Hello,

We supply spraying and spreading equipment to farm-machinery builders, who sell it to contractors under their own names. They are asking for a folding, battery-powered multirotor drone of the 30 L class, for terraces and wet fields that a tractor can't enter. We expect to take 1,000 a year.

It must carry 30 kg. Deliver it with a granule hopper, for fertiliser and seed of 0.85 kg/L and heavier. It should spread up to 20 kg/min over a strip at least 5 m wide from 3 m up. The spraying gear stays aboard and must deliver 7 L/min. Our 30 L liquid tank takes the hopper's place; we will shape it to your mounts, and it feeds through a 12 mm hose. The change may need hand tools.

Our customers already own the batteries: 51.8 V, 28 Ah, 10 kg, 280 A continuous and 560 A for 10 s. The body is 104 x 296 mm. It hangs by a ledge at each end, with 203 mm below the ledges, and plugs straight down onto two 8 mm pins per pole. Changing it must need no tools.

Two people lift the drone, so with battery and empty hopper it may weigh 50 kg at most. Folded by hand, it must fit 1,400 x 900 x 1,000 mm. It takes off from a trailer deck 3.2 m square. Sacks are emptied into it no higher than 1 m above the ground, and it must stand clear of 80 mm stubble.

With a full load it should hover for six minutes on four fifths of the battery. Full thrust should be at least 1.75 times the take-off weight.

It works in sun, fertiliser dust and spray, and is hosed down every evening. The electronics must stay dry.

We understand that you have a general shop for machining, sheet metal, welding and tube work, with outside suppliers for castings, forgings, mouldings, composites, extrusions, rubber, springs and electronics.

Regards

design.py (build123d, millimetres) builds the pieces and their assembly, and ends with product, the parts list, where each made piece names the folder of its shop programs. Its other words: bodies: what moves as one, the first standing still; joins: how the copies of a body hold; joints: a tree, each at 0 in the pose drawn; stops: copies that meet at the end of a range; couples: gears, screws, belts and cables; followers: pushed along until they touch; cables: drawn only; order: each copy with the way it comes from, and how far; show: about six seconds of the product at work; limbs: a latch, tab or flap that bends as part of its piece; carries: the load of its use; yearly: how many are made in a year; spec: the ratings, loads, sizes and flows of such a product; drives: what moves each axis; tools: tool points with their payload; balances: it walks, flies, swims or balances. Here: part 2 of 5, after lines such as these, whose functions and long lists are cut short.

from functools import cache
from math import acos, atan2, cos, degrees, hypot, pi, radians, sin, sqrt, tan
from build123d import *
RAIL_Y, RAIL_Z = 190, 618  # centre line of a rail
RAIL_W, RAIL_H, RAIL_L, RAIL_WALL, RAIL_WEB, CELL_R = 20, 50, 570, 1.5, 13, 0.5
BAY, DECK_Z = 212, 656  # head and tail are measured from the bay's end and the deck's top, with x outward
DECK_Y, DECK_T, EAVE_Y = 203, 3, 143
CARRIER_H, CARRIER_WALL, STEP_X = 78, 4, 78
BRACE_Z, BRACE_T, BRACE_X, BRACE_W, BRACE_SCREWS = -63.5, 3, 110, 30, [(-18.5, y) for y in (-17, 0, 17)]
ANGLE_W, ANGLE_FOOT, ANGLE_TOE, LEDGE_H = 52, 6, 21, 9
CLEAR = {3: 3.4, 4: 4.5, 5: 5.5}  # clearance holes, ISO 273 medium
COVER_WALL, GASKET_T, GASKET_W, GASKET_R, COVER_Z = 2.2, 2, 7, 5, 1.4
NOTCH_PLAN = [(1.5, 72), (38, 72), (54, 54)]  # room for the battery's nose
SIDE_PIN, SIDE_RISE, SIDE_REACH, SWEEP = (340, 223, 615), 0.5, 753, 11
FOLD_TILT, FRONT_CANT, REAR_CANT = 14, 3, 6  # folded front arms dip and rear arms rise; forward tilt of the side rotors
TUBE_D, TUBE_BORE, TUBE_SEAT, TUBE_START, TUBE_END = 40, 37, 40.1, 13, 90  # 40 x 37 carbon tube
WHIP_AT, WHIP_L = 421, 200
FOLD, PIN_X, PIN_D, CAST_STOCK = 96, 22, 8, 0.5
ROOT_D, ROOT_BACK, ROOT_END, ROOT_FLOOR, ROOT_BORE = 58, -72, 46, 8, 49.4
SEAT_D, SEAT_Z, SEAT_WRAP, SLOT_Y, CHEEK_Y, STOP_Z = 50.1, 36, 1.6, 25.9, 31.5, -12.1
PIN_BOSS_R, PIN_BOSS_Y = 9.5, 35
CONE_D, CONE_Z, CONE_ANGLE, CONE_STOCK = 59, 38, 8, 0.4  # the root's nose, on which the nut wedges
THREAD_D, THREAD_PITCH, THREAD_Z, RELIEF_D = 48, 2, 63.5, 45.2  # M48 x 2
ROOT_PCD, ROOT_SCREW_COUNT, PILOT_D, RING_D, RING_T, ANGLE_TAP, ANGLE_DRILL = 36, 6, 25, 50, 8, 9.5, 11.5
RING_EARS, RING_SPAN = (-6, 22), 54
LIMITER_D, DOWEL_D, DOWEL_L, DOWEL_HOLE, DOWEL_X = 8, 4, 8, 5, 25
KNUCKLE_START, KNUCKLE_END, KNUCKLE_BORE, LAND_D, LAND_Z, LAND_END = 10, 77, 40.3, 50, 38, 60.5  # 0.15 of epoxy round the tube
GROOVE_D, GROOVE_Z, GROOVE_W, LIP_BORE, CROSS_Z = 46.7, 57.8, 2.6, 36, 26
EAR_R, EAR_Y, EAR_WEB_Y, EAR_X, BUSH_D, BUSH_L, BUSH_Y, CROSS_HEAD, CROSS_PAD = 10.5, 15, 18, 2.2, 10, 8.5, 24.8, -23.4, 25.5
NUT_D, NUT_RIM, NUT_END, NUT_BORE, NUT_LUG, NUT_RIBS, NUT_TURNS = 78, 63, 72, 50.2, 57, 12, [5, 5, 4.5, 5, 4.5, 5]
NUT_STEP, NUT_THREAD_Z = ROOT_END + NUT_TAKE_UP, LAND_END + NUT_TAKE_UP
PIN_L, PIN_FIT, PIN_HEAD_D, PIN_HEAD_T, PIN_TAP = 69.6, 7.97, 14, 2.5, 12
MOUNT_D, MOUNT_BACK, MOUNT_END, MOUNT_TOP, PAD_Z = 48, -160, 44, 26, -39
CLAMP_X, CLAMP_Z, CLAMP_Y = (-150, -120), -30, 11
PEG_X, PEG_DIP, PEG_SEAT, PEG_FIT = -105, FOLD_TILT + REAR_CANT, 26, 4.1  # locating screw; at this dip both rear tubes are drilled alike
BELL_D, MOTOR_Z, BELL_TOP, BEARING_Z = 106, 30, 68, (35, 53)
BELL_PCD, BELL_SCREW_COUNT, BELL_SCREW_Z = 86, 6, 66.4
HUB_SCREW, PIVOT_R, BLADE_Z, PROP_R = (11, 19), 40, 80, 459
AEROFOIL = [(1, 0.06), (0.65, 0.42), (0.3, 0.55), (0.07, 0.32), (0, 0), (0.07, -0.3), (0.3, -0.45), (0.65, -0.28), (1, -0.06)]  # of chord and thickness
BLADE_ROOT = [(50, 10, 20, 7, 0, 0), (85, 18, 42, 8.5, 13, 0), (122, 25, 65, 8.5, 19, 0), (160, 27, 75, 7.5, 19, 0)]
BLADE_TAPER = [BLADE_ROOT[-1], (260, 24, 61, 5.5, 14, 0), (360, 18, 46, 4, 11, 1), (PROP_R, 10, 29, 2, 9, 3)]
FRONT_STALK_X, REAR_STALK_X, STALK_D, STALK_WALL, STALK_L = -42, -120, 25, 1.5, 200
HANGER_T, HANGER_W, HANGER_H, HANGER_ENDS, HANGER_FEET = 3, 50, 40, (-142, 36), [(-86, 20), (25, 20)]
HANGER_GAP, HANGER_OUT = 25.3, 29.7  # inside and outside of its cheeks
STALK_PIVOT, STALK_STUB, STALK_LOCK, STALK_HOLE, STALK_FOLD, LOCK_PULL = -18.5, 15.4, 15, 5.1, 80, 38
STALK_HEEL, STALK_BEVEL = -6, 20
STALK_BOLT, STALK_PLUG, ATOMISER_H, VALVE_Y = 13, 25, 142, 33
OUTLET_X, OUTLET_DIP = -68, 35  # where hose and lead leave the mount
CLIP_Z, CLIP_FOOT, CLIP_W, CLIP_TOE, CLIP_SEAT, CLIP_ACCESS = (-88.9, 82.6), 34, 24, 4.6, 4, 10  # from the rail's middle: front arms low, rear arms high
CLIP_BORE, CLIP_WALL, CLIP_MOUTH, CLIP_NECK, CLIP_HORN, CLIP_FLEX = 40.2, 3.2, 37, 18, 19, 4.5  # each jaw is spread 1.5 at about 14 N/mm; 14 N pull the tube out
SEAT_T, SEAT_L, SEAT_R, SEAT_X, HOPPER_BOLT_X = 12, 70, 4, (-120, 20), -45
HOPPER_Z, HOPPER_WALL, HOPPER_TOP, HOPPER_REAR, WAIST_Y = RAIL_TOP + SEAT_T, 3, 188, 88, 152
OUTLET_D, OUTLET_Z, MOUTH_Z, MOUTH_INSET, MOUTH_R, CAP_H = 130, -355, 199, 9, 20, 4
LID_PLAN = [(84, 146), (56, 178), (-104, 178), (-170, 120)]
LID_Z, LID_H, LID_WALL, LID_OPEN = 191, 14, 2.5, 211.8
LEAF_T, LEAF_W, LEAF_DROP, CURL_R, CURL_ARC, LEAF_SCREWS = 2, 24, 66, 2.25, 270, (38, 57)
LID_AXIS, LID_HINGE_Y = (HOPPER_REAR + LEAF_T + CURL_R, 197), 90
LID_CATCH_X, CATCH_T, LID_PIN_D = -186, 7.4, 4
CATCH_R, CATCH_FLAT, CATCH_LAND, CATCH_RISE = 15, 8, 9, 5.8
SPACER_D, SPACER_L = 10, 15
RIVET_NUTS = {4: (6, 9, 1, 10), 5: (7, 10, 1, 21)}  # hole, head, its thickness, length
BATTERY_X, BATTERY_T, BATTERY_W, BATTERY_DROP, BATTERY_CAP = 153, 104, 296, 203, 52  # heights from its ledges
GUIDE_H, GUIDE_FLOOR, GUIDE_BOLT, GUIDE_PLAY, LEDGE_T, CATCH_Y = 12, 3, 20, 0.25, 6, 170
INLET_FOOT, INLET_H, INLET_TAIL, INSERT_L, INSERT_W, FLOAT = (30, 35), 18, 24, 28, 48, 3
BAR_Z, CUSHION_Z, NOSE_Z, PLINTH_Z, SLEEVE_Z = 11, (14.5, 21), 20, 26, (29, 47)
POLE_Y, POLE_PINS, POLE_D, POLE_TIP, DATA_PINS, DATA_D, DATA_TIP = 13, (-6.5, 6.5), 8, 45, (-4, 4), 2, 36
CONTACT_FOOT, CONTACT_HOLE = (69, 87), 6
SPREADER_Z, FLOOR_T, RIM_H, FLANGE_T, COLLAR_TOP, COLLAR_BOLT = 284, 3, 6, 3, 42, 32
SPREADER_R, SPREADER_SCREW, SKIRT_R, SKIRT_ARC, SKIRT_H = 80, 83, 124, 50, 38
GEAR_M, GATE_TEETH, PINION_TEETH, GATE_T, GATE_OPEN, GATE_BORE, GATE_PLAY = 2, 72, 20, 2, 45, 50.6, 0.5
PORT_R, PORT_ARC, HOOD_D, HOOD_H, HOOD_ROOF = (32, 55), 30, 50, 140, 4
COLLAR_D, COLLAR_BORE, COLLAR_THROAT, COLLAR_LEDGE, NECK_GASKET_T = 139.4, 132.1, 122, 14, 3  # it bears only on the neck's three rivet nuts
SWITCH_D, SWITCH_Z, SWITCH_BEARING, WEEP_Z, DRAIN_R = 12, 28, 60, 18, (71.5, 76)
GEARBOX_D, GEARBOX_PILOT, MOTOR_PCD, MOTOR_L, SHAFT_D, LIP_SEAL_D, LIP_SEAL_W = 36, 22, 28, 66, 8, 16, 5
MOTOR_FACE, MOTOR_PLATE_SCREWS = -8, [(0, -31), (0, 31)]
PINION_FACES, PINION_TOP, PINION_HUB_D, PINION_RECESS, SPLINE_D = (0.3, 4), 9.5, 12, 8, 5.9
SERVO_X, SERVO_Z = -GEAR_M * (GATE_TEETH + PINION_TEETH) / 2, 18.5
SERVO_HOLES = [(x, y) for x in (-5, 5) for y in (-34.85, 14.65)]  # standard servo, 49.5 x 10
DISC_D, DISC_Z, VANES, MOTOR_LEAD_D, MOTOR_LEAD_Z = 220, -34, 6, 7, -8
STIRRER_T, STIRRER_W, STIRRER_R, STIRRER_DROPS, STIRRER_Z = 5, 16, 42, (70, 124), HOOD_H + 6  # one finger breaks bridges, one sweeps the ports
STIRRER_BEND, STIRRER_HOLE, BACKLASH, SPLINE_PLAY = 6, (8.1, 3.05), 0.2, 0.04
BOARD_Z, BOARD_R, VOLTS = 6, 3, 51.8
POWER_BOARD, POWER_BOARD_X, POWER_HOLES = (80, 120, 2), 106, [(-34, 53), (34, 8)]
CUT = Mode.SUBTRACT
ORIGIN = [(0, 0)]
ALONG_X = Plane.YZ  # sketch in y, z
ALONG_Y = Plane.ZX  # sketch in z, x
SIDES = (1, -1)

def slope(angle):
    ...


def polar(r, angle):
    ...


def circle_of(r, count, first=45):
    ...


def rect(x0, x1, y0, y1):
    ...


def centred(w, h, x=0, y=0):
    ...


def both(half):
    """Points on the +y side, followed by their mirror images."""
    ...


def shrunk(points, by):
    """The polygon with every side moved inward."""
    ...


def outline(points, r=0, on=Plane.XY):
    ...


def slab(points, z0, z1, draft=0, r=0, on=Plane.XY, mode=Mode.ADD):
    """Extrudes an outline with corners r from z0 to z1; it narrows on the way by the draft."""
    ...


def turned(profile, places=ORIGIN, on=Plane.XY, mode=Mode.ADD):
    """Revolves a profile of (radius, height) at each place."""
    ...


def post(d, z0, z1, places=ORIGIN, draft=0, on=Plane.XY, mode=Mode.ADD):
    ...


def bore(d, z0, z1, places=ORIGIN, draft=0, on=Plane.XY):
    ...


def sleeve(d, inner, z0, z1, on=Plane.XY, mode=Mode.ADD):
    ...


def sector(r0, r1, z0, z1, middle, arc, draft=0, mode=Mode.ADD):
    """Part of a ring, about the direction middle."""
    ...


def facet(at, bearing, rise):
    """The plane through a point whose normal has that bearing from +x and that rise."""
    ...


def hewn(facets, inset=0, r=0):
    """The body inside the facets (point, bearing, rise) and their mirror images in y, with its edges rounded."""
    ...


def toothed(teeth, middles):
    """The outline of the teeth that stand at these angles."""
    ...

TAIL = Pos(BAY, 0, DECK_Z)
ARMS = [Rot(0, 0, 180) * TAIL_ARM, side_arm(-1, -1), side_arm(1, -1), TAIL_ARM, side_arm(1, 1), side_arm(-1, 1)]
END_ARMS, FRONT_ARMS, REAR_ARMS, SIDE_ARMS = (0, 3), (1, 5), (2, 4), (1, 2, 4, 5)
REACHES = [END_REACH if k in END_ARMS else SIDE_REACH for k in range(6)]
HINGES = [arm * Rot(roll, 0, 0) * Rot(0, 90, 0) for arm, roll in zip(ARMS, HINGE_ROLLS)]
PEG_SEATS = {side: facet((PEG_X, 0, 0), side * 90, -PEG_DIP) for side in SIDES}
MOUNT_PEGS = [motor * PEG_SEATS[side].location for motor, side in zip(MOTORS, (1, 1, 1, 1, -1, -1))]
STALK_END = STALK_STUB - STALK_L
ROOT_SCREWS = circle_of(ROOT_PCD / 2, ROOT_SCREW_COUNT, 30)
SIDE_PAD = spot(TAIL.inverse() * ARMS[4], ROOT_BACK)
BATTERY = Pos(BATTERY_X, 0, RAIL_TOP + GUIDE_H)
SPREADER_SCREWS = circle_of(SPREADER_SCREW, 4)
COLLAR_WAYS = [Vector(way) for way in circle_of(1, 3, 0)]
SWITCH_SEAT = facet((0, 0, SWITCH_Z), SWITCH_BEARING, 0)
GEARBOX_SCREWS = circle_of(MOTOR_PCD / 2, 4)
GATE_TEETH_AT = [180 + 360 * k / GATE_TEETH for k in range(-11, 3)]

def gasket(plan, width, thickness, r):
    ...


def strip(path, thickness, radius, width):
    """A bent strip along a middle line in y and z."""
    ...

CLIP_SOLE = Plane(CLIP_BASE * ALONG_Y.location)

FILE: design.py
def clip_moulding():
    """Springy jaws for a folded 40 mm arm tube, on a hollow foot; the flared mouth looks toward +y."""
    ends, lip, neck = (-CLIP_W / 2, CLIP_W / 2), CLIP_MOUTH / 2, CLIP_NECK / 2
    with BuildPart() as clip:
        slab(rect(-neck, neck, -CLIP_FOOT - 4, -16), *ends, 0.6)
        split(bisect_by=CLIP_SOLE)
        post(CLIP_BORE + 2 * CLIP_WALL + 0.5, *ends, draft=0.6)
        slab([(lip + 2.6, 7), (lip + 8.6, CLIP_HORN), (-lip - 8.6, CLIP_HORN), (-lip - 2.6, 7)], *ends, 0.6, 1)
        with BuildPart(mode=CUT):
            slab(rect(3 - neck, neck - 3, -CLIP_FOOT, -22.3), *ends, 0.6)
            split(bisect_by=CLIP_SOLE.offset(CLIP_SEAT))
        bore(CLIP_BORE, *ends, draft=-0.7)
        slab([(-lip, 0), (lip, 0), (lip, 9), (lip + 11, 31), (-lip - 11, 31), (-lip, 9)], *ends, -0.6, mode=CUT)
    return clip.part


def make_arm_clip():
    with BuildPart() as clip:
        add(clip_moulding())
        bore(CLEAR[5], 0, CLIP_FOOT, on=CLIP_SOLE)
        bore(CLIP_ACCESS, CLIP_SEAT + 1, CLIP_FOOT, on=CLIP_SOLE)
    return clip.part


# ---------------------------------------------------------------- hopper

HOPPER_CHEEK = (-120, 235, 132)  # on the crease round its widest part
HOPPER_FRONT = ((-208, 0, 0), 180, -7)
HOPPER_HEAD = [((0, 0, 0), 0, -90), ((0, 0, HOPPER_TOP), 0, 90), ((HOPPER_REAR, 0, 0), 0, 0), HOPPER_FRONT, ((-226, 0, 150), 180, 32),
               (HOPPER_CHEEK, 96, 46), (HOPPER_CHEEK, 94, -11), ((-50, 240, 132), 77, 3)]
HOPPER_WAIST = [((0, 0, 40), 0, 90), ((0, 0, OUTLET_Z + 36), 0, -90), ((0, WAIST_Y, 0), 90, 0), ((-206, 0, 0), 180, 0), ((82, 0, 0), 0, 0),
                ((-135, WAIST_Y, 0), 130, 0), ((30, WAIST_Y, 0), 68, 0), ((82, 131, -175), 40, -22), ((0, WAIST_Y, -278), 90, -63), ((-206, 0, -222), 180, -54)]
WAIST_PANELS = [(rect(-216, -46, -121, -18), 2), (rect(-188, -70, -100, -40), 4)]  # z and x, and depth, of the two sunken panels in each side
FRONT_BEAD, FRONT_BEAD_H = rect(-135, 135, 104, 126), 4  # y and z of the bead across its front


def hopper_form(inset):
    with BuildPart() as form:
        add(hewn(HOPPER_HEAD, inset, 22))
        add(hewn(HOPPER_WAIST, inset, 16))
        fillet(form.edges(Select.NEW), 3 + inset)
        slab(shrunk(both(LID_PLAN), MOUTH_INSET + inset), HOPPER_TOP - 20, MOUTH_Z + CAP_H - inset, r=MOUTH_R - inset)
        fillet(form.edges(Select.NEW), 3 + inset)
        post(OUTLET_D - 2 * inset, OUTLET_Z - CAP_H + inset, OUTLET_Z + 60)
        fillet(form.edges(Select.NEW), 3 + inset)
        for side in SIDES:
            for panel, depth in WAIST_PANELS:
                slab(shrunk(panel, -inset * slope(15)), side * (WAIST_Y - depth - inset), side * (WAIST_Y + 0.5 - inset), -60, 8, ALONG_Y, CUT)
        front = Plane(HOPPER_FRONT[0], x_dir=(0, -1, 0), z_dir=facet(*HOPPER_FRONT).z_dir)
        slab(shrunk(FRONT_BEAD, inset * slope(20)), FRONT_BEAD_H - inset, -0.5 - inset, -50, 6, front)
    return form.part


LEAF_HOLES = [(side * LID_HINGE_Y, LID_AXIS[1] - drop) for side in SIDES for drop in LEAF_SCREWS]
HOPPER_BOLTS = both([(HOPPER_BOLT_X, RAIL_Y)])
OUTLET_BOLT_Z = SPREADER_Z + COLLAR_BOLT - HOPPER_Z


def make_hopper():
    """40 L bin, cut open at both ends. Rivet nuts in its shoulders and neck take the bolts, so that it and its spreader come off from outside."""
    with BuildPart() as hopper:
        add(hopper_form(0))
        add(hopper_form(HOPPER_WALL), mode=CUT)
        split(bisect_by=Plane.XY.offset(MOUTH_Z), keep=Keep.BOTTOM)
        split(bisect_by=Plane.XY.offset(OUTLET_Z))
        bore(CLEAR[4], HOPPER_REAR - 5, HOPPER_REAR + 1, LEAF_HOLES, on=ALONG_X)
        bore(CLEAR[5], HOPPER_TOP - 6, HOPPER_TOP + 1, [(LID_CATCH_X, 0)])
        bore(RIVET_NUTS[5][0], -1, HOPPER_WALL + 1, HOPPER_BOLTS)
        for way in COLLAR_WAYS:
            bore(RIVET_NUTS[4][0], OUTLET_D / 2 - 5, OUTLET_D / 2 + 1, on=Plane((0, 0, OUTLET_BOLT_Z), z_dir=way))
    return hopper.part


LID_PANEL = [(58, 16), (58, 136), (44, 152), (-94, 152), (-144, 108), (-144, 16)]
LID_ISLAND = [(30, 76), (30, 114), (-70, 114), (-114, 76)]


def lid_form(inset):
    with BuildPart() as form:
        slab(shrunk(both(LID_PLAN), inset), -inset, LID_H - inset, 3, 16 - inset)
        fillet(form.edges().group_by(Axis.Z)[-1], 3.5 - inset)
        for side in SIDES:
            slab(shrunk([(x, side * y) for x, y in LID_PANEL], -0.7 * inset), LID_H - 7 - inset, LID_H + 1, -20, 6, mode=CUT)
            slab(shrunk([(x, side * y) for x, y in LID_ISLAND], 0.7 * inset), LID_H - 2 - inset, LID_H - 8 - inset, -20, 3)
    return form.part


LID_PIN = (LID_AXIS[0], LID_AXIS[1] - LID_Z)


def lid_moulding():
    """Stiffened by two sunken panels; a tongue in front lies under the catch, and two forks behind take the hinges."""
    x, z = LID_PIN
    with BuildPart() as lid:
        add(lid_form(0))
        slab(rect(LID_CATCH_X + 9, LID_PLAN[-1][0] + 2, -20, 20), 0, 3, 2, 2)
        for side in SIDES:
            slab(rect(LID_PLAN[0][0] - 2, x + 5.5, side * LID_HINGE_Y - 16.5, side * LID_HINGE_Y + 16.5), 0, z + 5, 0.5)
            slab(rect(LID_PLAN[0][0] + 0.5, x + 7, side * LID_HINGE_Y - 12.4, side * LID_HINGE_Y + 12.4), 0, z + 5, -0.5, mode=CUT)
        add(lid_form(LID_WALL), mode=CUT)
    return lid.part


def make_lid():
    with BuildPart() as lid:
        add(lid_moulding())
        bore(LID_PIN_D, -2 * LID_HINGE_Y, 2 * LID_HINGE_Y, [LID_PIN[::-1]], on=ALONG_Y)
    return lid.part


LID_SEAL, LID_SEAL_W, LID_SEAL_T, LID_SEAL_R = shrunk(both(LID_PLAN), 5), 11, 5, 18


def make_lid_gasket():
    return gasket(LID_SEAL, LID_SEAL_W, LID_SEAL_T, LID_SEAL_R)


def make_lid_hinge():
    """Leaf with a curled knuckle about the y axis."""
    outer = CURL_R + LEAF_T
    with BuildPart() as leaf:
        slab(rect(-outer, -CURL_R, -LEAF_W / 2, LEAF_W / 2), -LEAF_DROP, 0)
        revolve(outline(rect(-outer, -CURL_R, -LEAF_W / 2, LEAF_W / 2)), Axis.Y, CURL_ARC)
        bore(CLEAR[4], -outer, 0, [(0, -drop) for drop in LEAF_SCREWS], on=ALONG_X)
    return leaf.part


def make_turn_catch():
    """Cam button on a fixed spacer, braked by an O-ring. Its flat lets the lid's tongue or the battery's ledge pass;
    in half a turn its ramp draws them down under its land."""
    top, beyond = LEDGE_T + CATCH_T, CATCH_R + 1
    with BuildPart() as catch:
        post(2 * CATCH_R, top, LEDGE_T, draft=1)
        slab([(LEDGE_T, CATCH_LAND), (LEDGE_T + CATCH_RISE, -CATCH_FLAT), (top, -CATCH_FLAT), (top, -beyond), (LEDGE_T, -beyond)], -beyond, beyond, on=ALONG_Y, mode=CUT)
        post(SPACER_D + 4.8, top, 0, draft=1)
        sector(8.3, CATCH_R - 2.2, top, LEDGE_T + 3.6, 0, 110, 2, CUT)
        for side in SIDES:  # wings
            slab(rect(-2, 2, side * 8.3, side * 14.3), top, top + 7, 1, 0.8)
        bore(SPACER_D + 0.3, top, 0, draft=-0.6)
    return catch.part


SEAT_PLAN = rect(-SEAT_L / 2, SEAT_L / 2, WAIST_Y + 3 - RAIL_Y, RAIL_W / 2)


def make_hopper_seat():
    with BuildPart() as seat:
        slab(SEAT_PLAN, 0, SEAT_T, r=SEAT_R)
    return seat.part


# ---------------------------------------------------------------- battery

def make_battery():
    """14S 28 Ah smart pack; z = 0 is the underside of the ledges that it hangs by."""
    with BuildPart() as pack:
        slab(centred(BATTERY_T, BATTERY_W), -BATTERY_DROP, BATTERY_CAP - 14, r=8)
        chamfer(pack.edges().group_by(Axis.Z)[0], 4)
        for side in SIDES:
            slab(rect(-40, 40, side * (BATTERY_W / 2 - 4), side * (CATCH_Y - 9)), 0, LEDGE_T, r=2)
            for x in (-24, 0, 24):
                slab(centred(8, 3, x, side * BATTERY_W / 2), 14 - BATTERY_DROP, -90, mode=CUT)
    return pack.part


POLES_AT = both([(x, POLE_Y) for x in POLE_PINS])
DATA_AT = [(x, 0) for x in DATA_PINS]
INLET_AXIS = TAIL * Pos(INLET_FOOT[0], 0, 0)


def make_battery_cap():
    """Its top, with the handle and the nose that plugs down on the socket; the live sleeves lie 9 deep in it."""
    nose, inlet = BAY + NOTCH_PLAN[2][0] - BATTERY_X - 2, Plane(BATTERY.inverse() * INLET_AXIS)
    with BuildPart() as cap:
        slab(both([(nose, 48), (nose - 14, 64), (BATTERY_T / 2, 64), (BATTERY_T / 2, BATTERY_W / 2), (-BATTERY_T / 2, BATTERY_W / 2)]), BATTERY_CAP - 14, BATTERY_CAP, r=8)
        chamfer(cap.edges().group_by(Axis.Z)[-1], 3)
        slab(rect(-27, 18, -30, 30), NOSE_Z, SLEEVE_Z[1] - 8, r=4, on=inlet)
        slab(centred(INSERT_L + 1, INSERT_W + 1), NOSE_Z, PLINTH_Z + 0.5, r=2, on=inlet, mode=CUT)
        for d, places in ((POLE_D, POLES_AT), (DATA_D, DATA_AT)):
            r = d / 2 + 0.2
            turned([(0, PLINTH_Z), (r + 2, PLINTH_Z), (r, PLINTH_Z + 2), (r, SLEEVE_Z[0]), (0, SLEEVE_Z[0])], places, inlet, CUT)
            bore(d + 2, *SLEEVE_Z, places, on=inlet)
        slab(centred(46, 150, 14), BATTERY_CAP, BATTERY_CAP - 11, 25, 8, mode=CUT)
        slab([(-88, 0), (-78, 13), (78, 13), (88, 0), (74, 0), (70, 6), (-70, 6), (-74, 0)], 5, 23, on=Plane(Pos(0, 0, BATTERY_CAP - 1) * ALONG_X.location))
        for side in SIDES:
            slab(centred(BATTERY_T - 16, 2, 0, side * 120), BATTERY_CAP - 1.5, BATTERY_CAP, mode=CUT)
    return cap.part


def battery_sleeve(d):
    with BuildPart() as contact:  # sprung, moulded into the cap
        sleeve(d + 2, d, *SLEEVE_Z)
    return contact.part


def make_battery_guide():
    """Ribbed shoe round one end of the battery, above and below each rail; y = 0 is the rail's middle."""
    half, face = BATTERY_T / 2 + GUIDE_PLAY, BATTERY_W / 2 + 2 * GUIDE_PLAY - RAIL_Y
    plan = [(-half - 5, face - 14), (-half, face - 14), (-half, face), (half, face), (half, face - 14), (half + 5, face - 14),
            (half + 5, -RAIL_W / 2 - 4), (30, RAIL_W / 2 - 0.5), (-30, RAIL_W / 2 - 0.5), (-half - 5, -RAIL_W / 2 - 4)]
    pivot = [(0, CATCH_Y - RAIL_Y)]
    with BuildPart() as guide:
        slab(plan, 0, GUIDE_H, 3)
        fillet(guide.edges().filter_by_position(Axis.Z, 1, GUIDE_H - 1), 1)
        for side in SIDES:
            pocket = [(1.2, face + 3.5), (half + 1.5, face + 3.5), (half + 1.5, -RAIL_W / 2 - 5.5), (28.5, RAIL_W / 2 - 4), (1.2, RAIL_W / 2 - 4)]
            slab([(side * x, y) for x, y in pocket], GUIDE_H, GUIDE_FLOOR, 1, 2, mode=CUT)
        post(20, 0, GUIDE_H, pivot, 1)
        bore(15, 0, GUIDE_H - GUIDE_FLOOR, pivot, 1)
        bore(5.25, 0, GUIDE_H, pivot)
        bore(CLEAR[4], 0, GUIDE_FLOOR, [(-GUIDE_BOLT, 0), (GUIDE_BOLT, 0)])
    return guide.part


def make_battery_socket():
    """Housing of the anti-spark socket; its tail reaches under the cover to the power board, and squeezes the gasket as the cover does."""
    board_top, x = BOARD_Z + POWER_BOARD[2], INLET_FOOT[0]
    with BuildPart() as socket:
        slab(centred(40, 60, x), 0, INLET_H, r=3)
        slab(centred(14, 2 * INLET_FOOT[1] + 12, x), 0, 3, r=3)
        slab(rect(49.5, 64, -25, 25), COVER_Z, INLET_TAIL)
        slab(rect(64, 88, -25, 25), board_top, INLET_TAIL)
        slab(centred(INSERT_L + 2 * FLOAT, INSERT_W + 2 * FLOAT, x), board_top, INLET_H, r=2 + FLOAT, mode=CUT)
        slab(rect(x, 62, -23.5, 23.5), BAR_Z - 1, CUSHION_Z[0], mode=CUT)
        add([Pos(x, side * POLE_Y) * make_socket_contact() for side in SIDES], mode=CUT)
        bore(CLEAR[3], 0, 3, both([INLET_FOOT]))
    return socket.part


def make_socket_insert():
    """Carries the pins on a plinth that sheds water; it floats 1.5 each way."""
    with BuildPart() as block:
        slab(centred(INSERT_L, INSERT_W), BOARD_Z + POWER_BOARD[2], PLINTH_Z, r=2)
        chamfer(block.edges().group_by(Axis.Z)[-1], 1.5)
        add([Pos(0, side * POLE_Y) * make_socket_contact() for side in SIDES], mode=CUT)
        bore(DATA_D, BAR_Z, PLINTH_Z, DATA_AT)
    return block.part


def make_socket_cushion():
    """Centres the insert, and seals on the battery's nose."""
    with BuildPart() as cushion:
        slab(centred(INSERT_L + 2 * FLOAT, INSERT_W + 2 * FLOAT), *CUSHION_Z, r=2 + FLOAT)
        slab(centred(INSERT_L, INSERT_W), *CUSHION_Z, r=2, mode=CUT)
    return cushion.part


def contact_pin(d, tip, places=ORIGIN):
    return turned([(0, BAR_Z), (d / 2, BAR_Z), (d / 2, tip - 0.3 * d), (d / 4, tip), (0, tip)], places)


def make_data_pin():
    with BuildPart() as pin:
        contact_pin(DATA_D, DATA_TIP)
    return pin.part


def make_socket_contact():
    """Two pins on a flexible 3 x 18 braid, whose foot is soldered to the power board."""
    foot, (near, far) = BOARD_Z + POWER_BOARD[2], (x - INLET_FOOT[0] for x in CONTACT_FOOT)
    with BuildPart() as contact:
        slab(rect(POLE_PINS[0] - 5, far, -9, 9), BAR_Z, BAR_Z + 3)
        contact_pin(POLE_D, POLE_TIP, [(x, 0) for x in POLE_PINS])
        slab(rect(near, far, -9, 9), foot, BAR_Z)
        post(CONTACT_HOLE - 0.2, BOARD_Z - 1, foot, [((near + far) / 2, 0)])
    return contact.part


# ---------------------------------------------------------------- fold joint

def cone_r(z):
    return CONE_D / 2 - (z - CONE_Z) * slope(CONE_ANGLE)


def root_casting(stock=CAST_STOCK):
    """A cup, slotted toward +x, with two cheeks for the pin and a bridge that stops the folded arm."""
    cheek = [(ROOT_BACK + 4, 0), (20, 0), (13, PIN_X + 10), (STOP_Z - 5, PIN_X + 10), (ROOT_BACK + 4, 12)]
    reach = PIN_X + 20
    with BuildPart() as root:
        slab(cheek, -CHEEK_Y - 1, CHEEK_Y + 1, on=ALONG_Y)
        fillet(root.edges().filter_by(Axis.Y).group_by(Axis.X)[-1].sort_by(Axis.Z)[-1], 10)
        slab(both([(reach, CHEEK_Y - reach * slope(1)), (0, CHEEK_Y)]), ROOT_BACK, ROOT_END, mode=Mode.INTERSECT)
        with BuildPart():  # bosses round the pin
            post(2 * PIN_BOSS_R, -PIN_BOSS_Y, PIN_BOSS_Y, [(0, PIN_X)], on=ALONG_Y)
            slab([(-PIN_BOSS_R - 1, 0), (PIN_BOSS_R + 1, 0), (PIN_BOSS_R, PIN_X), (-PIN_BOSS_R, PIN_X)], -PIN_BOSS_Y, PIN_BOSS_Y, on=ALONG_Y)
            slab(both([(reach, PIN_BOSS_Y - reach * slope(1)), (0, PIN_BOSS_Y)]), ROOT_BACK, ROOT_END, mode=Mode.INTERSECT)
        slab(rect(-SLOT_Y - 0.5, SLOT_Y + 0.5, ROOT_BACK - 9, STOP_Z - 5), 0, reach, -1.5, 2, ALONG_X, CUT)
        with BuildPart():
            turned([(0, ROOT_BACK), (ROOT_D / 2, ROOT_BACK), (ROOT_D / 2, CONE_Z - 4), (CONE_D / 2 + stock, CONE_Z),
                    (cone_r(ROOT_END) + stock, ROOT_END + stock), (0, ROOT_END + stock)])
            slab(rect(4, reach, -ROOT_D, ROOT_D), 10, ROOT_END + 1, mode=CUT)  # lands along the slot
        bore(ROOT_BORE, ROOT_END + stock, ROOT_BACK + ROOT_FLOOR, draft=1)
        bore(PILOT_D - 2, ROOT_BACK + ROOT_FLOOR, ROOT_BACK, draft=4)
        # the slot leaves more than half of the seat, so that the land bears on metal along the pin too
        slab(rect(SEAT_WRAP, reach, -SLOT_Y, SLOT_Y), STOP_Z, ROOT_END + 1, -0.55, mode=CUT)
    return root.part


def make_hinge_root():
    outside = CONE_D / 2 + 2
    with BuildPart() as root:
        add(root_casting())
        # turned: end face, cone, and the seat for the knuckle's land
        turned([(outside, CONE_Z - 4), (CONE_D / 2, CONE_Z - 4), (CONE_D / 2, CONE_Z), (cone_r(ROOT_END), ROOT_END), (SEAT_D / 2 + 0.5, ROOT_END),
                (SEAT_D / 2, ROOT_END - 0.5), (SEAT_D / 2, SEAT_Z), (0, SEAT_Z), (0, ROOT_END + 2), (outside, ROOT_END + 2)], mode=CUT)
        bore(PILOT_D, ROOT_BACK, ROOT_BACK + ROOT_FLOOR)
        bore(CLEAR[5], ROOT_BACK, ROOT_BACK + ROOT_FLOOR, ROOT_SCREWS)
        turned([(0, 0), (DOWEL_D / 2, 0), (DOWEL_D / 2, DOWEL_HOLE), (0, DOWEL_HOLE + 1.2)], [(DOWEL_X, 0)], Plane.XY.offset(ROOT_BACK), CUT)
        bore(PIN_D, -ROOT_D, ROOT_D, [(0, PIN_X)], on=ALONG_Y)
    return root.part


def knuckle_casting(stock=CAST_STOCK):
    """A sleeve for the arm tube, with two ears for the pin."""
    sleeve_r, reach = 24, PIN_X + EAR_R + 2
    with BuildPart() as knuckle:
        with BuildSketch(ALONG_Y):
            Polygon((0, PIN_X + EAR_R), (13, PIN_X + EAR_R + 0.5), (34, 10), (34.5, 0), (KNUCKLE_START, 0), (-8.1, PIN_X - 6.6), align=None)
            with Locations((0, PIN_X)):
                Circle(EAR_R)
        extrude(amount=LAND_D, both=True)
        slab(both([(reach, LAND_D / 2 - reach * slope(1)), (0, LAND_D / 2)]), -EAR_R - 1, LAND_Z, mode=Mode.INTERSECT)
        slab(both([(reach, EAR_Y + reach * slope(1.5)), (0, EAR_Y)]), -EAR_R - 1, LAND_Z, mode=CUT)
        slab([(EAR_Y - 1, 5), (EAR_WEB_Y, 9), (EAR_WEB_Y, LAND_Z), (-EAR_WEB_Y, LAND_Z), (-EAR_WEB_Y, 9), (1 - EAR_Y, 5)], 0, reach, -1.5, on=ALONG_X, mode=CUT)
        for side in SIDES:  # room for the edges of the root's seat
            slab([(side * y, z) for y, z in ((sleeve_r - 0.4, 7), (sleeve_r, 35), (LAND_D, 35), (LAND_D, 7))], 0, EAR_X, 1.5, on=ALONG_X, mode=CUT)
        with BuildPart():
            turned([(0, KNUCKLE_START - 1), (sleeve_r - 0.4, KNUCKLE_START - 1), (sleeve_r, LAND_Z - 1), (LAND_D / 2 + stock, LAND_Z + stock),
                    (LAND_D / 2 + stock, LAND_END + stock), (THREAD_D / 2 + stock, LAND_END + 1), (THREAD_D / 2 + stock, KNUCKLE_END + stock), (0, KNUCKLE_END + stock)])
            for bearing in (0, 180):
                split(bisect_by=facet((0, 0, KNUCKLE_START), bearing, -88.5), keep=Keep.BOTTOM)
        post(14, 20, CROSS_PAD, [(0, CROSS_Z)], 5, ALONG_X)
        bore(KNUCKLE_BORE - 0.5, KNUCKLE_END + stock, TUBE_START + stock, draft=0.8)
        bore(LIP_BORE, TUBE_START + stock, KNUCKLE_START - 1, draft=5)
    return knuckle.part


def make_hinge_knuckle():
    outside, crest, relief = LAND_D / 2 + 2, THREAD_D / 2, RELIEF_D / 2
    with BuildPart() as knuckle:
        add(knuckle_casting())
        # turned: land with its O-ring groove, M48 x 2 with its relief, and the bore for the 40 mm tube
        turned([(outside, LAND_Z - 1), (LAND_D / 2, LAND_Z - 1), (LAND_D / 2, LAND_END), (relief, LAND_END), (relief, THREAD_Z), (crest, THREAD_Z),
                (crest, KNUCKLE_END - 1.4), (crest - 1.4, KNUCKLE_END), (KNUCKLE_BORE / 2 + 0.5, KNUCKLE_END), (KNUCKLE_BORE / 2, KNUCKLE_END - 0.5),
                (KNUCKLE_BORE / 2, TUBE_START), (0, TUBE_START), (0, KNUCKLE_END + 2), (outside, KNUCKLE_END + 2)], mode=CUT)
        sleeve(LAND_D + 2, GROOVE_D, GROOVE_Z - GROOVE_W / 2, GROOVE_Z + GROOVE_W / 2, mode=CUT)
        bore(BUSH_D, -LAND_D, LAND_D, [(0, PIN_X)], on=ALONG_Y)
        turned([(0, CROSS_HEAD - 1), (6.6, CROSS_HEAD - 1), (2.6, CROSS_HEAD + 3), (2.6, CROSS_PAD), (0, CROSS_PAD)], [(0, CROSS_Z)], ALONG_X, CUT)
    return knuckle.part


def nut_moulding():
    """Ribbed, double-walled ring with a thumb lug; it runs on the knuckle, and its cone wedges over the root's nose."""
    rim, step = NUT_D / 2, NUT_STEP
    with BuildPart() as nut:
        post(NUT_D, CONE_Z, NUT_RIM, draft=1)
        fillet(nut.edges().sort_by(Axis.Z)[-1], 2.5)
        slab(both([(NUT_LUG, 5.5), (rim - 6, 11)]), CONE_Z, NUT_RIM - 4, 1, 4)
        slab(both([(NUT_LUG - 3, 3), (rim + 0.5, 6)]), CONE_Z, NUT_RIM - 7, 1, 1.5, mode=CUT)
        with BuildPart(mode=CUT):  # ribs across this groove tie the cone to the rim
            turned([(32.5, CONE_Z), (rim - 2.8, CONE_Z), (rim - 3.1, step), (32.7, step)])
            for k in range(NUT_RIBS):
                slab(rect(30, rim, -1, 1), CONE_Z, step, -0.6, on=Plane(Rot(0, 0, 360 * k / NUT_RIBS)), mode=CUT)
        post(THREAD_D + 10, NUT_RIM, NUT_END)
        turned([(THREAD_D / 2 + 4, NUT_END), (rim - 3.6, NUT_END), (rim - 3.9, step + 4), (THREAD_D / 2 + 4.4, step + 4)], mode=CUT)
        turned([(0, CONE_Z), (cone_r(CONE_Z) - CONE_STOCK, CONE_Z), (cone_r(step) - CONE_STOCK, step), (NUT_BORE / 2 - 0.5, step), (NUT_BORE / 2 - 0.7, NUT_THREAD_Z - 0.5),
                (THREAD_D / 2 - 1.3, NUT_THREAD_Z - 0.5), (THREAD_D / 2 - 1.4, NUT_END), (0, NUT_END)], mode=CUT)
    return nut.part


def make_fold_nut():
    """Cone, bore and thread are turned in one chucking. The greased O-ring brakes it with about 1 N m through all four turns that free the nose."""
    step, r = NUT_STEP, NUT_BORE / 2
    with BuildPart() as nut:
        add(nut_moulding())
        turned([(0, CONE_Z), (cone_r(CONE_Z), CONE_Z), (cone_r(step), step), (r + 0.6, step), (r, step + 0.8), (r, NUT_THREAD_Z), (0, NUT_THREAD_Z)], mode=CUT)
        bore(THREAD_D, NUT_THREAD_Z, NUT_END)  # M48 x 2
    return nut.part


def ring_blank():
    with BuildPart() as blank:
        post(RING_D, -RING_T, 0)
        slab(rect(*RING_EARS, -RING_SPAN / 2, RING_SPAN / 2), -RING_T, 0, r=2)
        bore(PILOT_D, -RING_T, 0)
    return blank.part


def make_backing_ring():
    """Nut ring behind the pad of the nose or tail arm; its two ears bring the pull close to the carrier's ribs."""
    with BuildPart() as ring:
        add(ring_blank())
        bore(5, -RING_T, 0, ROOT_SCREWS)
    return ring.part

def angle_section():
    """In z and x of a side arm's pad."""
    face, lean = -CARRIER_WALL, slope(SIDE_RISE)
    top, foot = -DECK_T - 0.5, BRACE_Z + ANGLE_FOOT
    corners = [(top, 0), (BRACE_Z, 0), (BRACE_Z, ANGLE_TOE), (foot, ANGLE_TOE), (foot, RING_T), (top, RING_T)]
    return [(z, face - depth - (z - SIDE_PAD.Z) * lean) for z, depth in corners]


ANGLE_FACE = Plane(Pos(0, 0, SIDE_PAD.Z) * Rot(0, 90 - SIDE_RISE, 0) * Pos(0, 0, -CARRIER_WALL))
ANGLE_SCREWS = [place for side in SIDES for place in circle_of(ROOT_PCD / 2, ROOT_SCREW_COUNT, side * FOLD_TILT)]  # for a left and a right arm


def make_backing_angle():
    """Nut plate behind a side arm's pad; the cross brace is screwed under its foot."""
    with BuildPart() as angle:
        slab(angle_section(), -ANGLE_W / 2, ANGLE_W / 2, r=0.5, on=ALONG_Y)
        bore(PILOT_D, -RING_T - 0.1, 0.1, on=ANGLE_FACE)
        turned([(0, 0.1), (2.5, 0.1), (2.5, -ANGLE_TAP), (2.1, -ANGLE_TAP), (2.1, -ANGLE_DRILL), (0, -ANGLE_DRILL - 1.25)], ANGLE_SCREWS, ANGLE_FACE, CUT)
        bore(5, BRACE_Z, BRACE_Z + ANGLE_FOOT, BRACE_SCREWS)
    return angle.part


def make_cable_liner():
    """Leads the cables through nut plate, wall and root, centres the three, and snaps behind the root's floor."""
    r, floor = PILOT_D / 2 - 0.05, CARRIER_WALL + ROOT_FLOOR + 0.3
    with BuildPart() as liner:
        turned([(r, floor), (r + 0.55, floor), (r - 0.4, floor + 2.5), (r - 1.2, floor + 2.5), (r - 1.2, -RING_T), (r - 0.2, -RING_T - 1.2), (r + 2, -RING_T - 1.2),
                (r + 2, -RING_T), (r, -RING_T)])
        for turn in (0, 60, 120):
            slab(centred(2 * PILOT_D, 1), 0, floor + 3, on=Plane(Rot(0, 0, turn)), mode=CUT)
    return liner.part


def make_hinge_pin():
    r = PIN_FIT / 2
    with BuildPart() as pin:
        turned([(0, -PIN_HEAD_T), (PIN_HEAD_D / 2, -PIN_HEAD_T), (PIN_HEAD_D / 2, 0), (r, 0), (r, PIN_L - 0.5), (r - 0.5, PIN_L), (2.5, PIN_L),
                (2.5, PIN_L - PIN_TAP), (2.1, PIN_L - PIN_TAP), (2.1, PIN_L - PIN_TAP - 3), (0, PIN_L - PIN_TAP - 4.25)])
    return pin.part


def make_hinge_bush():
    with BuildPart() as bush:
        turned([(PIN_D / 2 + 0.02, -BUSH_L), (BUSH_D / 2 - 0.2, -BUSH_L), (BUSH_D / 2, 0.6 - BUSH_L), (BUSH_D / 2, 0), (7.5, 0), (7.5, 1), (PIN_D / 2 + 0.02, 1)])
    return bush.part


def o_ring(seat):
    with BuildPart() as ring:
        Torus(seat / 2 + 1, 1)
    return ring.part


def arm_tube(k):
    """Its cross hole and the hole for the mount's locating screw are drilled in one jig, and set the rotor's cant."""
    with BuildPart() as tube:
        sleeve(TUBE_D, TUBE_BORE, TUBE_START, REACHES[k] - TUBE_END)
        bore(5.2, -TUBE_D, TUBE_D, [(0, CROSS_Z)], on=ALONG_X)
        bore(PEG_FIT, 0, TUBE_D, on=Plane(HINGES[k].inverse() * MOUNT_PEGS[k]))
    return tube.part


def make_end_arm_tube():
    return arm_tube(END_ARMS[0])


def make_rear_arm_tube():
    return arm_tube(REAR_ARMS[0])


def front_arm_tube(k):
    """With a hole that faces down, for the whip antenna."""
    with BuildPart() as tube:
        add(arm_tube(k))
        bore(8, 0, -TUBE_D, on=Plane(HINGES[k].inverse() * ARMS[k] * Pos(WHIP_AT, 0, 0)))
    return tube.part


def make_left_arm_tube():
    return front_arm_tube(FRONT_ARMS[0])


def make_right_arm_tube():
    return front_arm_tube(FRONT_ARMS[1])


def make_whip_antenna():
    with BuildPart() as whip:
        turned([(0, -17), (8, -17), (8, -26), (6, -30), (6, -58), (5, -62), (4.2, -18 - WHIP_L), (2.5, -20 - WHIP_L), (0, -20 - WHIP_L)])
        bore(TUBE_D, -10, 10, on=ALONG_X)
        post(7.9, -21, -18)
    return whip.part


# ---------------------------------------------------------------- propulsion unit

CONTROLLER_SCREWS = both([(-150, 27), (-128, 27), (-66, 27)])
STATOR_SCREWS = centred(28, 60)
LAMP_SCREW_X = MOUNT_END - 4
HUB_SCREWS = centred(2 * HUB_SCREW[0], 2 * HUB_SCREW[1])
BELL_SCREWS = circle_of(BELL_PCD / 2, BELL_SCREW_COUNT, 30)


def make_motor_mount():
    """Barrel with a slit clamp and a locating screw for the 40 mm tube, a bed for the controller, a pedestal for the motor and four feet."""
    with BuildPart() as mount:
        post(MOUNT_D, MOUNT_BACK, MOUNT_END, on=ALONG_X)
        slab(rect(MOUNT_BACK + 2, MOUNT_END - 8, -25, 25), 2, MOUNT_TOP, r=4)
        post(64, MOUNT_TOP - 8, MOTOR_Z, draft=-30)
        post(10, PAD_Z, 4, both(HANGER_FEET))
        for x in CLAMP_X:
            slab(centred(16, 2 * CLAMP_Y, x), CLAMP_Z - 7, -18, r=2)
        for seat in PEG_SEATS.values():
            post(9, TUBE_D / 2, PEG_SEAT, on=seat)
        post(10, 10, MOUNT_TOP, CONTROLLER_SCREWS)
        bore(3, MOUNT_TOP - 10, MOUNT_TOP, CONTROLLER_SCREWS)
        bore(8.5, MOUNT_TOP - 8, MOTOR_Z - 4, STATOR_SCREWS)
        bore(CLEAR[4], MOTOR_Z - 4, MOTOR_Z, STATOR_SCREWS)
        bore(CLEAR[3], -MOUNT_D, MOUNT_D, [(0, LAMP_SCREW_X)], on=ALONG_Y)
        bore(TUBE_SEAT, MOUNT_BACK, -TUBE_END, on=ALONG_X)
        bore(TUBE_BORE, -TUBE_END, MOUNT_END, on=ALONG_X)
        slab(rect(MOUNT_BACK, -TUBE_END - 4, -1, 1), CLAMP_Z - 8, -15, mode=CUT)
        slab(rect(-82, -64, -14, 14), 5, MOUNT_TOP, mode=CUT)
        bore(5, -CLAMP_Y, 0, [(CLAMP_Z, x) for x in CLAMP_X], on=ALONG_Y)
        bore(CLEAR[5], 0, CLAMP_Y, [(CLAMP_Z, x) for x in CLAMP_X], on=ALONG_Y)
        for side in SIDES:
            bore(14, 0, MOUNT_D, on=facet((OUTLET_X - 1, 0, 0), side * 90, -OUTLET_DIP))
            bore(4, 0, PEG_SEAT, on=PEG_SEATS[side])
        bore(4, PAD_Z, PAD_Z + 10, both(HANGER_FEET))
    return mount.part


def make_motor_controller():
    """Potted controller under its cooling fins; its terminals hang into the mount."""
    with BuildPart() as controller:
        slab(rect(-157, -58, -24, 24), MOUNT_TOP, MOUNT_TOP + 12, r=4)
        slab(rect(-156, -124, -21, 21), MOUNT_TOP + 12, MOUNT_TOP + 23, 6, 4)
        with Locations((-90, 0, MOUNT_TOP + 17)), GridLocations(0, 8, 1, 6):
            Box(62, 2.5, 10)
        post(10, MOUNT_TOP, MOUNT_TOP + 3, CONTROLLER_SCREWS)
        bore(7, MOUNT_TOP + 3, MOUNT_TOP + 12, CONTROLLER_SCREWS)
        bore(CLEAR[3], MOUNT_TOP, MOUNT_TOP + 3, CONTROLLER_SCREWS)
        slab(rect(-76, -65, -13, 13), 6, MOUNT_TOP)
    return controller.part


def make_arm_lamp():
    with BuildPart() as lamp:
        post(MOUNT_D - 3, 0, 17, draft=4)
        fillet(lamp.edges().sort_by(Axis.Z)[-1], 8)
        post(TUBE_BORE - 0.1, -8, 0)
        for side in SIDES:
            bore(3, side * 10, side * TUBE_BORE / 2, [(LAMP_SCREW_X - MOUNT_END, 0)], on=ALONG_Y)
    return lamp.part


def make_motor_stator():
    """Base, bearing tube and the 96 x 20 stack with 36 slots."""
    with BuildPart() as stator:
        turned([(9, MOTOR_Z), (BELL_D / 2 - 6, MOTOR_Z), (BELL_D / 2 - 1, MOTOR_Z + 4), (BELL_D / 2 - 1, MOTOR_Z + 6), (BELL_D / 2 - 4, MOTOR_Z + 6),
                (BELL_D / 2 - 7, MOTOR_Z + 3), (18, MOTOR_Z + 3), (18, 47), (33, 47), (33, 39), (37, 39), (37, 59), (33, 59), (33, 51), (18, 51),
                (18, 61), (14, 61), (14, BEARING_Z[1]), (12.5, BEARING_Z[1]), (12.5, BEARING_Z[0] + 8), (14, BEARING_Z[0] + 8), (14, MOTOR_Z + 1), (9, MOTOR_Z + 1)])
        with Locations((0, 0, 49)), PolarLocations(42.2, 36):
            Box(11.4, 3.6, 20)
        post(8, MOTOR_Z, MOTOR_Z + 8, STATOR_SCREWS)
        bore(4, MOTOR_Z, MOTOR_Z + 8, STATOR_SCREWS)
    return stator.part


def make_motor_winding():
    with BuildPart() as winding:
        sleeve(92, 75, 36.5, 61.5)
        with Locations((0, 0, 49)), PolarLocations(42.2, 36):
            Box(11.4, 3.6, 20, mode=CUT)
    return winding.part


def make_motor_bell():
    """Outer rotor with its magnet ring and 12 mm shaft."""
    r = BELL_D / 2
    with BuildPart() as bell:
        turned([(0, BEARING_Z[0] - 3), (8, BEARING_Z[0] - 3), (8, BEARING_Z[0]), (6, BEARING_Z[0]), (6, BEARING_Z[1] + 8), (8, BEARING_Z[1] + 8), (8, 62), (20, 62), (20, 58),
                (27, 58), (27, 64), (r - 4.5, 63), (r - 4.5, MOTOR_Z + 7), (r, MOTOR_Z + 7), (r, 58), (r - 0.6, 58.6), (r, 59.2), (r, 63), (r - 3, 66), (30, BELL_TOP),
                (6, BELL_TOP), (6, BELL_TOP + 3), (0, BELL_TOP + 3)])
        post(9, 58, 63, HUB_SCREWS)
        bore(4, 58, BELL_TOP, HUB_SCREWS)
        bore(6.5, BELL_SCREW_Z, BELL_TOP, BELL_SCREWS)  # its screwed-on cap is drawn as one with it
        bore(3, 62, BELL_TOP, BELL_SCREWS)
    return bell.part


def make_bearing_inner_ring():
    with BuildPart() as ring:  # 6001
        sleeve(17.1, 12, 0, 8)
    return ring.part


def make_bearing_outer_ring():
    with BuildPart() as ring:  # 6001
        sleeve(28, 17.6, 0, 8)
    return ring.part


def make_propeller_hub():
    """Fork for two folding blades, centred on the bell's spigot."""
    with BuildPart() as hub:
        for z0, z1 in ((BELL_TOP, BLADE_Z - 5), (BLADE_Z + 5, BLADE_Z + 9)):
            with BuildSketch(Plane.XY.offset(z0)):
                SlotCenterToCenter(2 * PIVOT_R, 28)
            extrude(amount=z1 - z0)
        slab(centred(36, 50), BELL_TOP, BLADE_Z - 5, r=7)
        slab(centred(34, 24), BLADE_Z - 5, BLADE_Z + 5, r=4)
        bore(12.1, BELL_TOP, BLADE_Z + 9)
        bore(CLEAR[4], BELL_TOP, BLADE_Z, HUB_SCREWS)
        bore(6, BELL_TOP, BLADE_Z, circle_of(PIVOT_R, 2, 0))
        bore(8.05, BLADE_Z, BLADE_Z + 9, circle_of(PIVOT_R, 2, 0))
    return hub.part


@cache
def make_anticlockwise_blade():
    """Twisted aerofoil from its pivot along +x; the leading edge is toward +y."""
    with BuildPart() as blade:
        for rows in (BLADE_ROOT, BLADE_TAPER):
            for radius, lead, chord, thick, pitch, droop in rows:
                with BuildSketch(Plane(Pos(radius - PIVOT_R, 0, -droop) * Rot(pitch, 0, 0) * ALONG_X.location)):
                    with BuildLine():
                        points = [(lead - chord * along, thick * up) for along, up in AEROFOIL]
                        Spline(*points)
                        Line(points[-1], points[0])
                    make_face()
            loft()
        slab(rect(0, 15, -20, 20), 4, 9, mode=CUT)
        slab(rect(0, 15, -20, 20), -9, -4, mode=CUT)
        post(30, -4, 4)
        bore(8.1, -4, 4)
    return blade.part


def make_clockwise_blade():
    with BuildPart() as blade:
        add(mirror(make_anticlockwise_blade(), Plane.XZ, mode=Mode.PRIVATE))
    return blade.part


def make_blade_bolt():
    with BuildPart() as bolt:
        turned([(0, -11.5), (3, -11.5), (3, -5), (4, -5), (4, 9), (6.5, 9), (6.5, 12.5), (6, 13), (0, 13)])
        hex_socket(4, 13, 3)
    return bolt.part


def make_blade_washer():
    return washer(26, 8.2, 1)


# ---------------------------------------------------------------- stalks and atomisers

# A front stalk folds outward, a rear one inward: (z, x) of each one's pivot, flight lock and folded lock
HANGER_HOLES = [(STALK_PIVOT - down, x + way * out) for x, way in ((FRONT_STALK_X, 1), (REAR_STALK_X, -1))
                for down, out in ((0, 0), (STALK_LOCK, 0), polar(STALK_LOCK, STALK_FOLD))]


def hanger_section():
    with BuildSketch() as section:
        Polygon(*rect(-HANGER_W / 2, HANGER_W / 2, -HANGER_T, 0), align=None)
        Polygon(*rect(-HANGER_OUT / 2, HANGER_OUT / 2, -HANGER_H, 0), align=None)
        Polygon(*rect(-HANGER_GAP / 2, HANGER_GAP / 2, -HANGER_H, -HANGER_T), align=None, mode=CUT)
        fillet([v for v in section.vertices() if abs(v.X) < HANGER_W / 2 - 1 and abs(v.Y + HANGER_T) < 0.1], 1)
    return section.sketch


def make_stalk_hanger():
    """Flanged channel under a side motor; the stalk swings between its cheeks."""
    start, end = HANGER_ENDS
    with BuildPart() as channel:
        extrude(ALONG_X.offset(start) * hanger_section(), end - start, dir=(1, 0, 0))
        bore(STALK_HOLE, -HANGER_W, HANGER_W, HANGER_HOLES, on=ALONG_Y)
        bore(CLEAR[4], -HANGER_T, 0, both(HANGER_FEET))
    return channel.part


STALK_RELIEF = [(STALK_STUB - (x - STALK_HEEL) * slope(STALK_BEVEL), x) for x in (STALK_D, -STALK_D)]


def make_stalk():
    """z = 0 is its pivot. It folds toward +x; hanging straight, its heel stops against the hanger's web."""
    with BuildPart() as tube:
        sleeve(STALK_D, STALK_D - 2 * STALK_WALL, STALK_END, STALK_STUB)
        slab([*STALK_RELIEF, (2 * STALK_STUB, STALK_D)], -STALK_D, STALK_D, on=ALONG_Y, mode=CUT)
        bore(STALK_HOLE, -STALK_D, STALK_D, [(0, 0), (-STALK_LOCK, 0)], on=ALONG_Y)
        bore(4.2, -STALK_D, STALK_D, [(0, STALK_END + STALK_BOLT)], on=ALONG_X)
    return tube.part


def make_lock_pin():
    """Detent pin 5 x 30, its ring hanging toward +x; the ball is drawn pressed in"""
    with BuildPart() as pin:
        turned([(0, -36), (1.75, -36), (2.5, -35.25), (2.5, 0), (4, 0), (4, 2), (2.5, 2), (2.5, 10), (0, 10)])
        with Locations((10.25, 0, 7.3)):
            Torus(10.25, 0.75)
    return pin.part


def make_atomiser():
    """Socket for the 25 mm stalk, controller housing, motor, and the feed channel down its side."""
    with BuildPart() as body:
        turned([(0, -STALK_PLUG), (STALK_D / 2 + 0.1, -STALK_PLUG), (STALK_D / 2 + 0.1, 0), (STALK_D / 2 + 3, 0), (STALK_D / 2 + 3, -20), (24, -28), (25, -32),
                (25, -78), (21, -84), (21, -108), (22, -109), (22, -114), (21, -115), (20, 2 - ATOMISER_H), (18, -ATOMISER_H), (3.05, -ATOMISER_H),
                (3.05, -128), (14.5, -128), (14.5, -96), (0, -96)])
        slab(rect(-9, 9, 14, VALVE_Y + 9), -52, -10, r=8)
        post(9, -124, -52, [(0, 24)])
        slab(rect(-13, 13, -30, -14), -74, -24, r=4)
        bore(4.2, -STALK_D, STALK_D, [(0, STALK_BOLT - STALK_PLUG)], on=ALONG_X)
    return body.part


def make_atomiser_disc():
    """Rotor, shaft and grooved spinning disc."""
    z = -ATOMISER_H - 1
    with BuildPart() as disc:
        turned([(0, -96.1), (14, -96.1), (14, -127.9), (3, -127.9), (3, z - 4), (12, z - 4), (13, z), (24, z), (34, z - 4), (34, z - 10), (30, z - 11),
                (6, z - 11), (5, z - 16), (0, z - 16)])
        with Locations((0, 0, z - 7)), PolarLocations(33, 24):
            Box(6, 4, 3, mode=CUT)
    return disc.part


def make_drip_valve():
    with BuildPart() as valve:
        turned([(0, 0), (7, 0), (7, 6), (9.5, 8), (9.5, 42), (7, 45), (7, 52), (0, 52)])
    return valve.part


# ---------------------------------------------------------------- spreader

def spreader_plan(inset=0):
    """The gate's chamber with a lobe for the pinion."""
    with BuildSketch() as plan:
        Circle(SPREADER_R - inset)
        with Locations((SERVO_X, 0)):
            Circle(27 - inset)
    return plan.sketch


def base_moulding():
    """Floor with four ports, a hood over the two motors, and a skirt that keeps the granules off the front legs."""
    with BuildPart() as base:
        post(2 * SPREADER_R, -FLOOR_T, RIM_H, draft=1)
        post(54, -FLOOR_T, RIM_H, [(SERVO_X, 0)], 1)
        post(10, -FLOOR_T, RIM_H, SPREADER_SCREWS, 1)
        sector(SPREADER_R - 6, SKIRT_R, -FLOOR_T, 0, 180, 2 * SKIRT_ARC)
        with BuildPart():
            sector(SKIRT_R - 3, SKIRT_R, -FLOOR_T, -SKIRT_H, 180, 2 * SKIRT_ARC, 0.7)
            half = polar(SKIRT_R - 4, SKIRT_ARC)[1]
            slab([(-half, 0), (half, 0), (half - 10, -SKIRT_H), (10 - half, -SKIRT_H)], -SKIRT_R - 1, 0, on=ALONG_X, mode=Mode.INTERSECT)
        slab(centred(3, 14, 8 - SPREADER_R), -FLOOR_T, MOTOR_LEAD_Z - 5, 1)  # keeps the motor's lead off the vanes
        bore(2 * SPREADER_R - 6, RIM_H, 0, draft=1)
        bore(48, RIM_H, 0, [(SERVO_X, 0)], 1)
        post(HOOD_D, 0, HOOD_H, draft=0.6)
        post(LIP_SEAL_D + 5, HOOD_H, HOOD_H + LIP_SEAL_W - 1, draft=1)
        bore(HOOD_D - 5, -FLOOR_T, HOOD_H - HOOD_ROOF, draft=0.6)
        bore(GEARBOX_PILOT + 0.2, HOOD_H - HOOD_ROOF, HOOD_H - HOOD_ROOF + 2)
        bore(LIP_SEAL_D, HOOD_H - HOOD_ROOF, HOOD_H + LIP_SEAL_W)  # shaft seal 8 x 16 x 5
        bore(CLEAR[3], HOOD_H - HOOD_ROOF, HOOD_H, GEARBOX_SCREWS)
        post(7, -FLOOR_T, MOTOR_FACE, MOTOR_PLATE_SCREWS, 1)
        bore(2.4, MOTOR_FACE, 0, MOTOR_PLATE_SCREWS)
        for k in range(4):
            sector(*PORT_R, -FLOOR_T, 0, GATE_OPEN + 90 * k, PORT_ARC, mode=CUT)
            sector(*DRAIN_R, -FLOOR_T, 0, 22.5 + 90 * k, 20, mode=CUT)  # fines and wash water fall out
        bore(12, -FLOOR_T, 0, [(SERVO_X, y) for y in (-13, 13)])
        bore(CLEAR[4], -FLOOR_T, RIM_H, SPREADER_SCREWS)
    return base.part


def make_spreader_base():
    with BuildPart() as base:
        add(base_moulding())
        bore(MOTOR_LEAD_D, -SKIRT_R - 1, 12 - SPREADER_R, [(0, MOTOR_LEAD_Z)], on=ALONG_X)
    return base.part


def collar_moulding():
    """Takes the hopper's outlet on a gasket, covers the gate and carries the servo."""
    top, inner, seat = RIM_H + FLANGE_T, COLLAR_THROAT / 2, COLLAR_BORE / 2
    with BuildPart() as collar:
        extrude(Pos(0, 0, RIM_H) * spreader_plan(), FLANGE_T)
        slab(rect(SERVO_X - 13, -60, -43, 23), RIM_H, top, r=5)
        post(10, RIM_H, top + 7, SPREADER_SCREWS, 1)
        post(6.5, top, SERVO_Z, [(SERVO_X + x, y) for x, y in SERVO_HOLES], 1)
        post(COLLAR_D, top, COLLAR_TOP, draft=0.5)
        turned([(0, RIM_H), (inner + 2.8, RIM_H), (inner + 2.7, GATE_T + GATE_PLAY), (0, GATE_T + GATE_PLAY)])  # lip that keeps the gate down
        turned([(0, 0), (inner, 0), (inner + 0.2, COLLAR_LEDGE), (seat, COLLAR_LEDGE), (seat + 0.3, COLLAR_TOP - 1), (seat + 1.2, COLLAR_TOP), (0, COLLAR_TOP)], mode=CUT)
        turned([(inner + 2.9, RIM_H), (inner + 6.2, RIM_H), (inner + 6, COLLAR_LEDGE - 3), (inner + 3.1, COLLAR_LEDGE - 3)], mode=CUT)
        bore(13, RIM_H, top, [(SERVO_X, 0)])
        bore(5, RIM_H, top + 7, SPREADER_SCREWS)  # M4 inserts
        bore(2.5, SERVO_Z, top, [(SERVO_X + x, y) for x, y in SERVO_HOLES], 0.7)
    return collar.part


def make_spreader_collar():
    with BuildPart() as collar:
        add(collar_moulding())
        for way in COLLAR_WAYS:
            bore(CLEAR[4], OUTLET_D / 2 - 1, COLLAR_D / 2 + 1, on=Plane((0, 0, COLLAR_BOLT), z_dir=way))
            bore(3, OUTLET_D / 2, COLLAR_D / 2 + 1, on=Plane((0, 0, WEEP_Z), z_dir=way))  # drains the gap round the neck
        bore(SWITCH_D, OUTLET_D / 2, COLLAR_D / 2 + 1, on=SWITCH_SEAT)
    return collar.part


def make_neck_gasket():
    return washer(COLLAR_BORE - 0.4, COLLAR_THROAT - 2, NECK_GASKET_T)


def make_empty_switch():
    """Senses the granules through the neck's wall; z = 0 is the collar's outside."""
    with BuildPart() as switch:
        turned([(0, -3.2), (SWITCH_D / 2 - 0.05, -3.2), (SWITCH_D / 2 - 0.05, 0), (9, 0), (9, 7), (8, 8), (0, 8)])
    return switch.part


def make_spreader_gate():
    """Ported plate with a toothed sector; it turns on the hood's foot."""
    with BuildPart() as gate:
        post(GEAR_M * (GATE_TEETH - 2.6), 0, GATE_T)
        slab([(0, 0), *toothed(GATE_TEETH, GATE_TEETH_AT)], 0, GATE_T)
        bore(GATE_BORE, 0, GATE_T)
        for k in range(4):
            sector(*PORT_R, 0, GATE_T, 90 * k, PORT_ARC, mode=CUT)
    return gate.part


def spline(d):
    """25-tooth servo spline."""
    return [polar(d / 2 - 0.25 * (k % 2), 360 * k / 50) for k in range(50)]


def make_gate_pinion():
    with BuildPart() as pinion:
        slab(toothed(PINION_TEETH, [360 * k / PINION_TEETH for k in range(PINION_TEETH)]), *PINION_FACES)
        post(PINION_HUB_D, PINION_FACES[1], PINION_TOP)
        slab(spline(SPLINE_D + SPLINE_PLAY), PINION_FACES[1], PINION_TOP, mode=CUT)
        bore(PINION_RECESS, *PINION_FACES)
    return pinion.part


STIRRER_PATH = [(-STIRRER_R, -STIRRER_DROPS[0]), (-STIRRER_R, STIRRER_T / 2), (STIRRER_R, STIRRER_T / 2), (STIRRER_R, -STIRRER_DROPS[1])]


def d_shape(d, flat, z0, z1, mode=Mode.ADD):
    """A round with one flat, as on a motor's shaft."""
    with BuildSketch(Plane.XY.offset(z0)) as section:
        Circle(d / 2)
        Polygon(*rect(-d, d, flat, d), align=None, mode=CUT)
    return extrude(section.sketch, z1 - z0, dir=(0, 0, 1), mode=mode)


def make_stirrer():
    with BuildPart() as stirrer:
        add(strip(STIRRER_PATH, STIRRER_T, STIRRER_BEND, STIRRER_W))
        d_shape(*STIRRER_HOLE, 0, STIRRER_T, CUT)
    return stirrer.part


def make_spreader_disc():
    with BuildPart() as disc:
        post(DISC_D, 0, 3, draft=2)
        post(15, 3, 20, draft=1)
        for k in range(VANES):
            slab(rect(16, DISC_D / 2 - 2, -1.2, 1.2), 3, 18, 1, on=Plane(Rot(0, 0, 360 * k / VANES)))
        d_shape(8.1, 3.05, 3, 20, CUT)
        bore(CLEAR[4], 0, 3)
    return disc.part
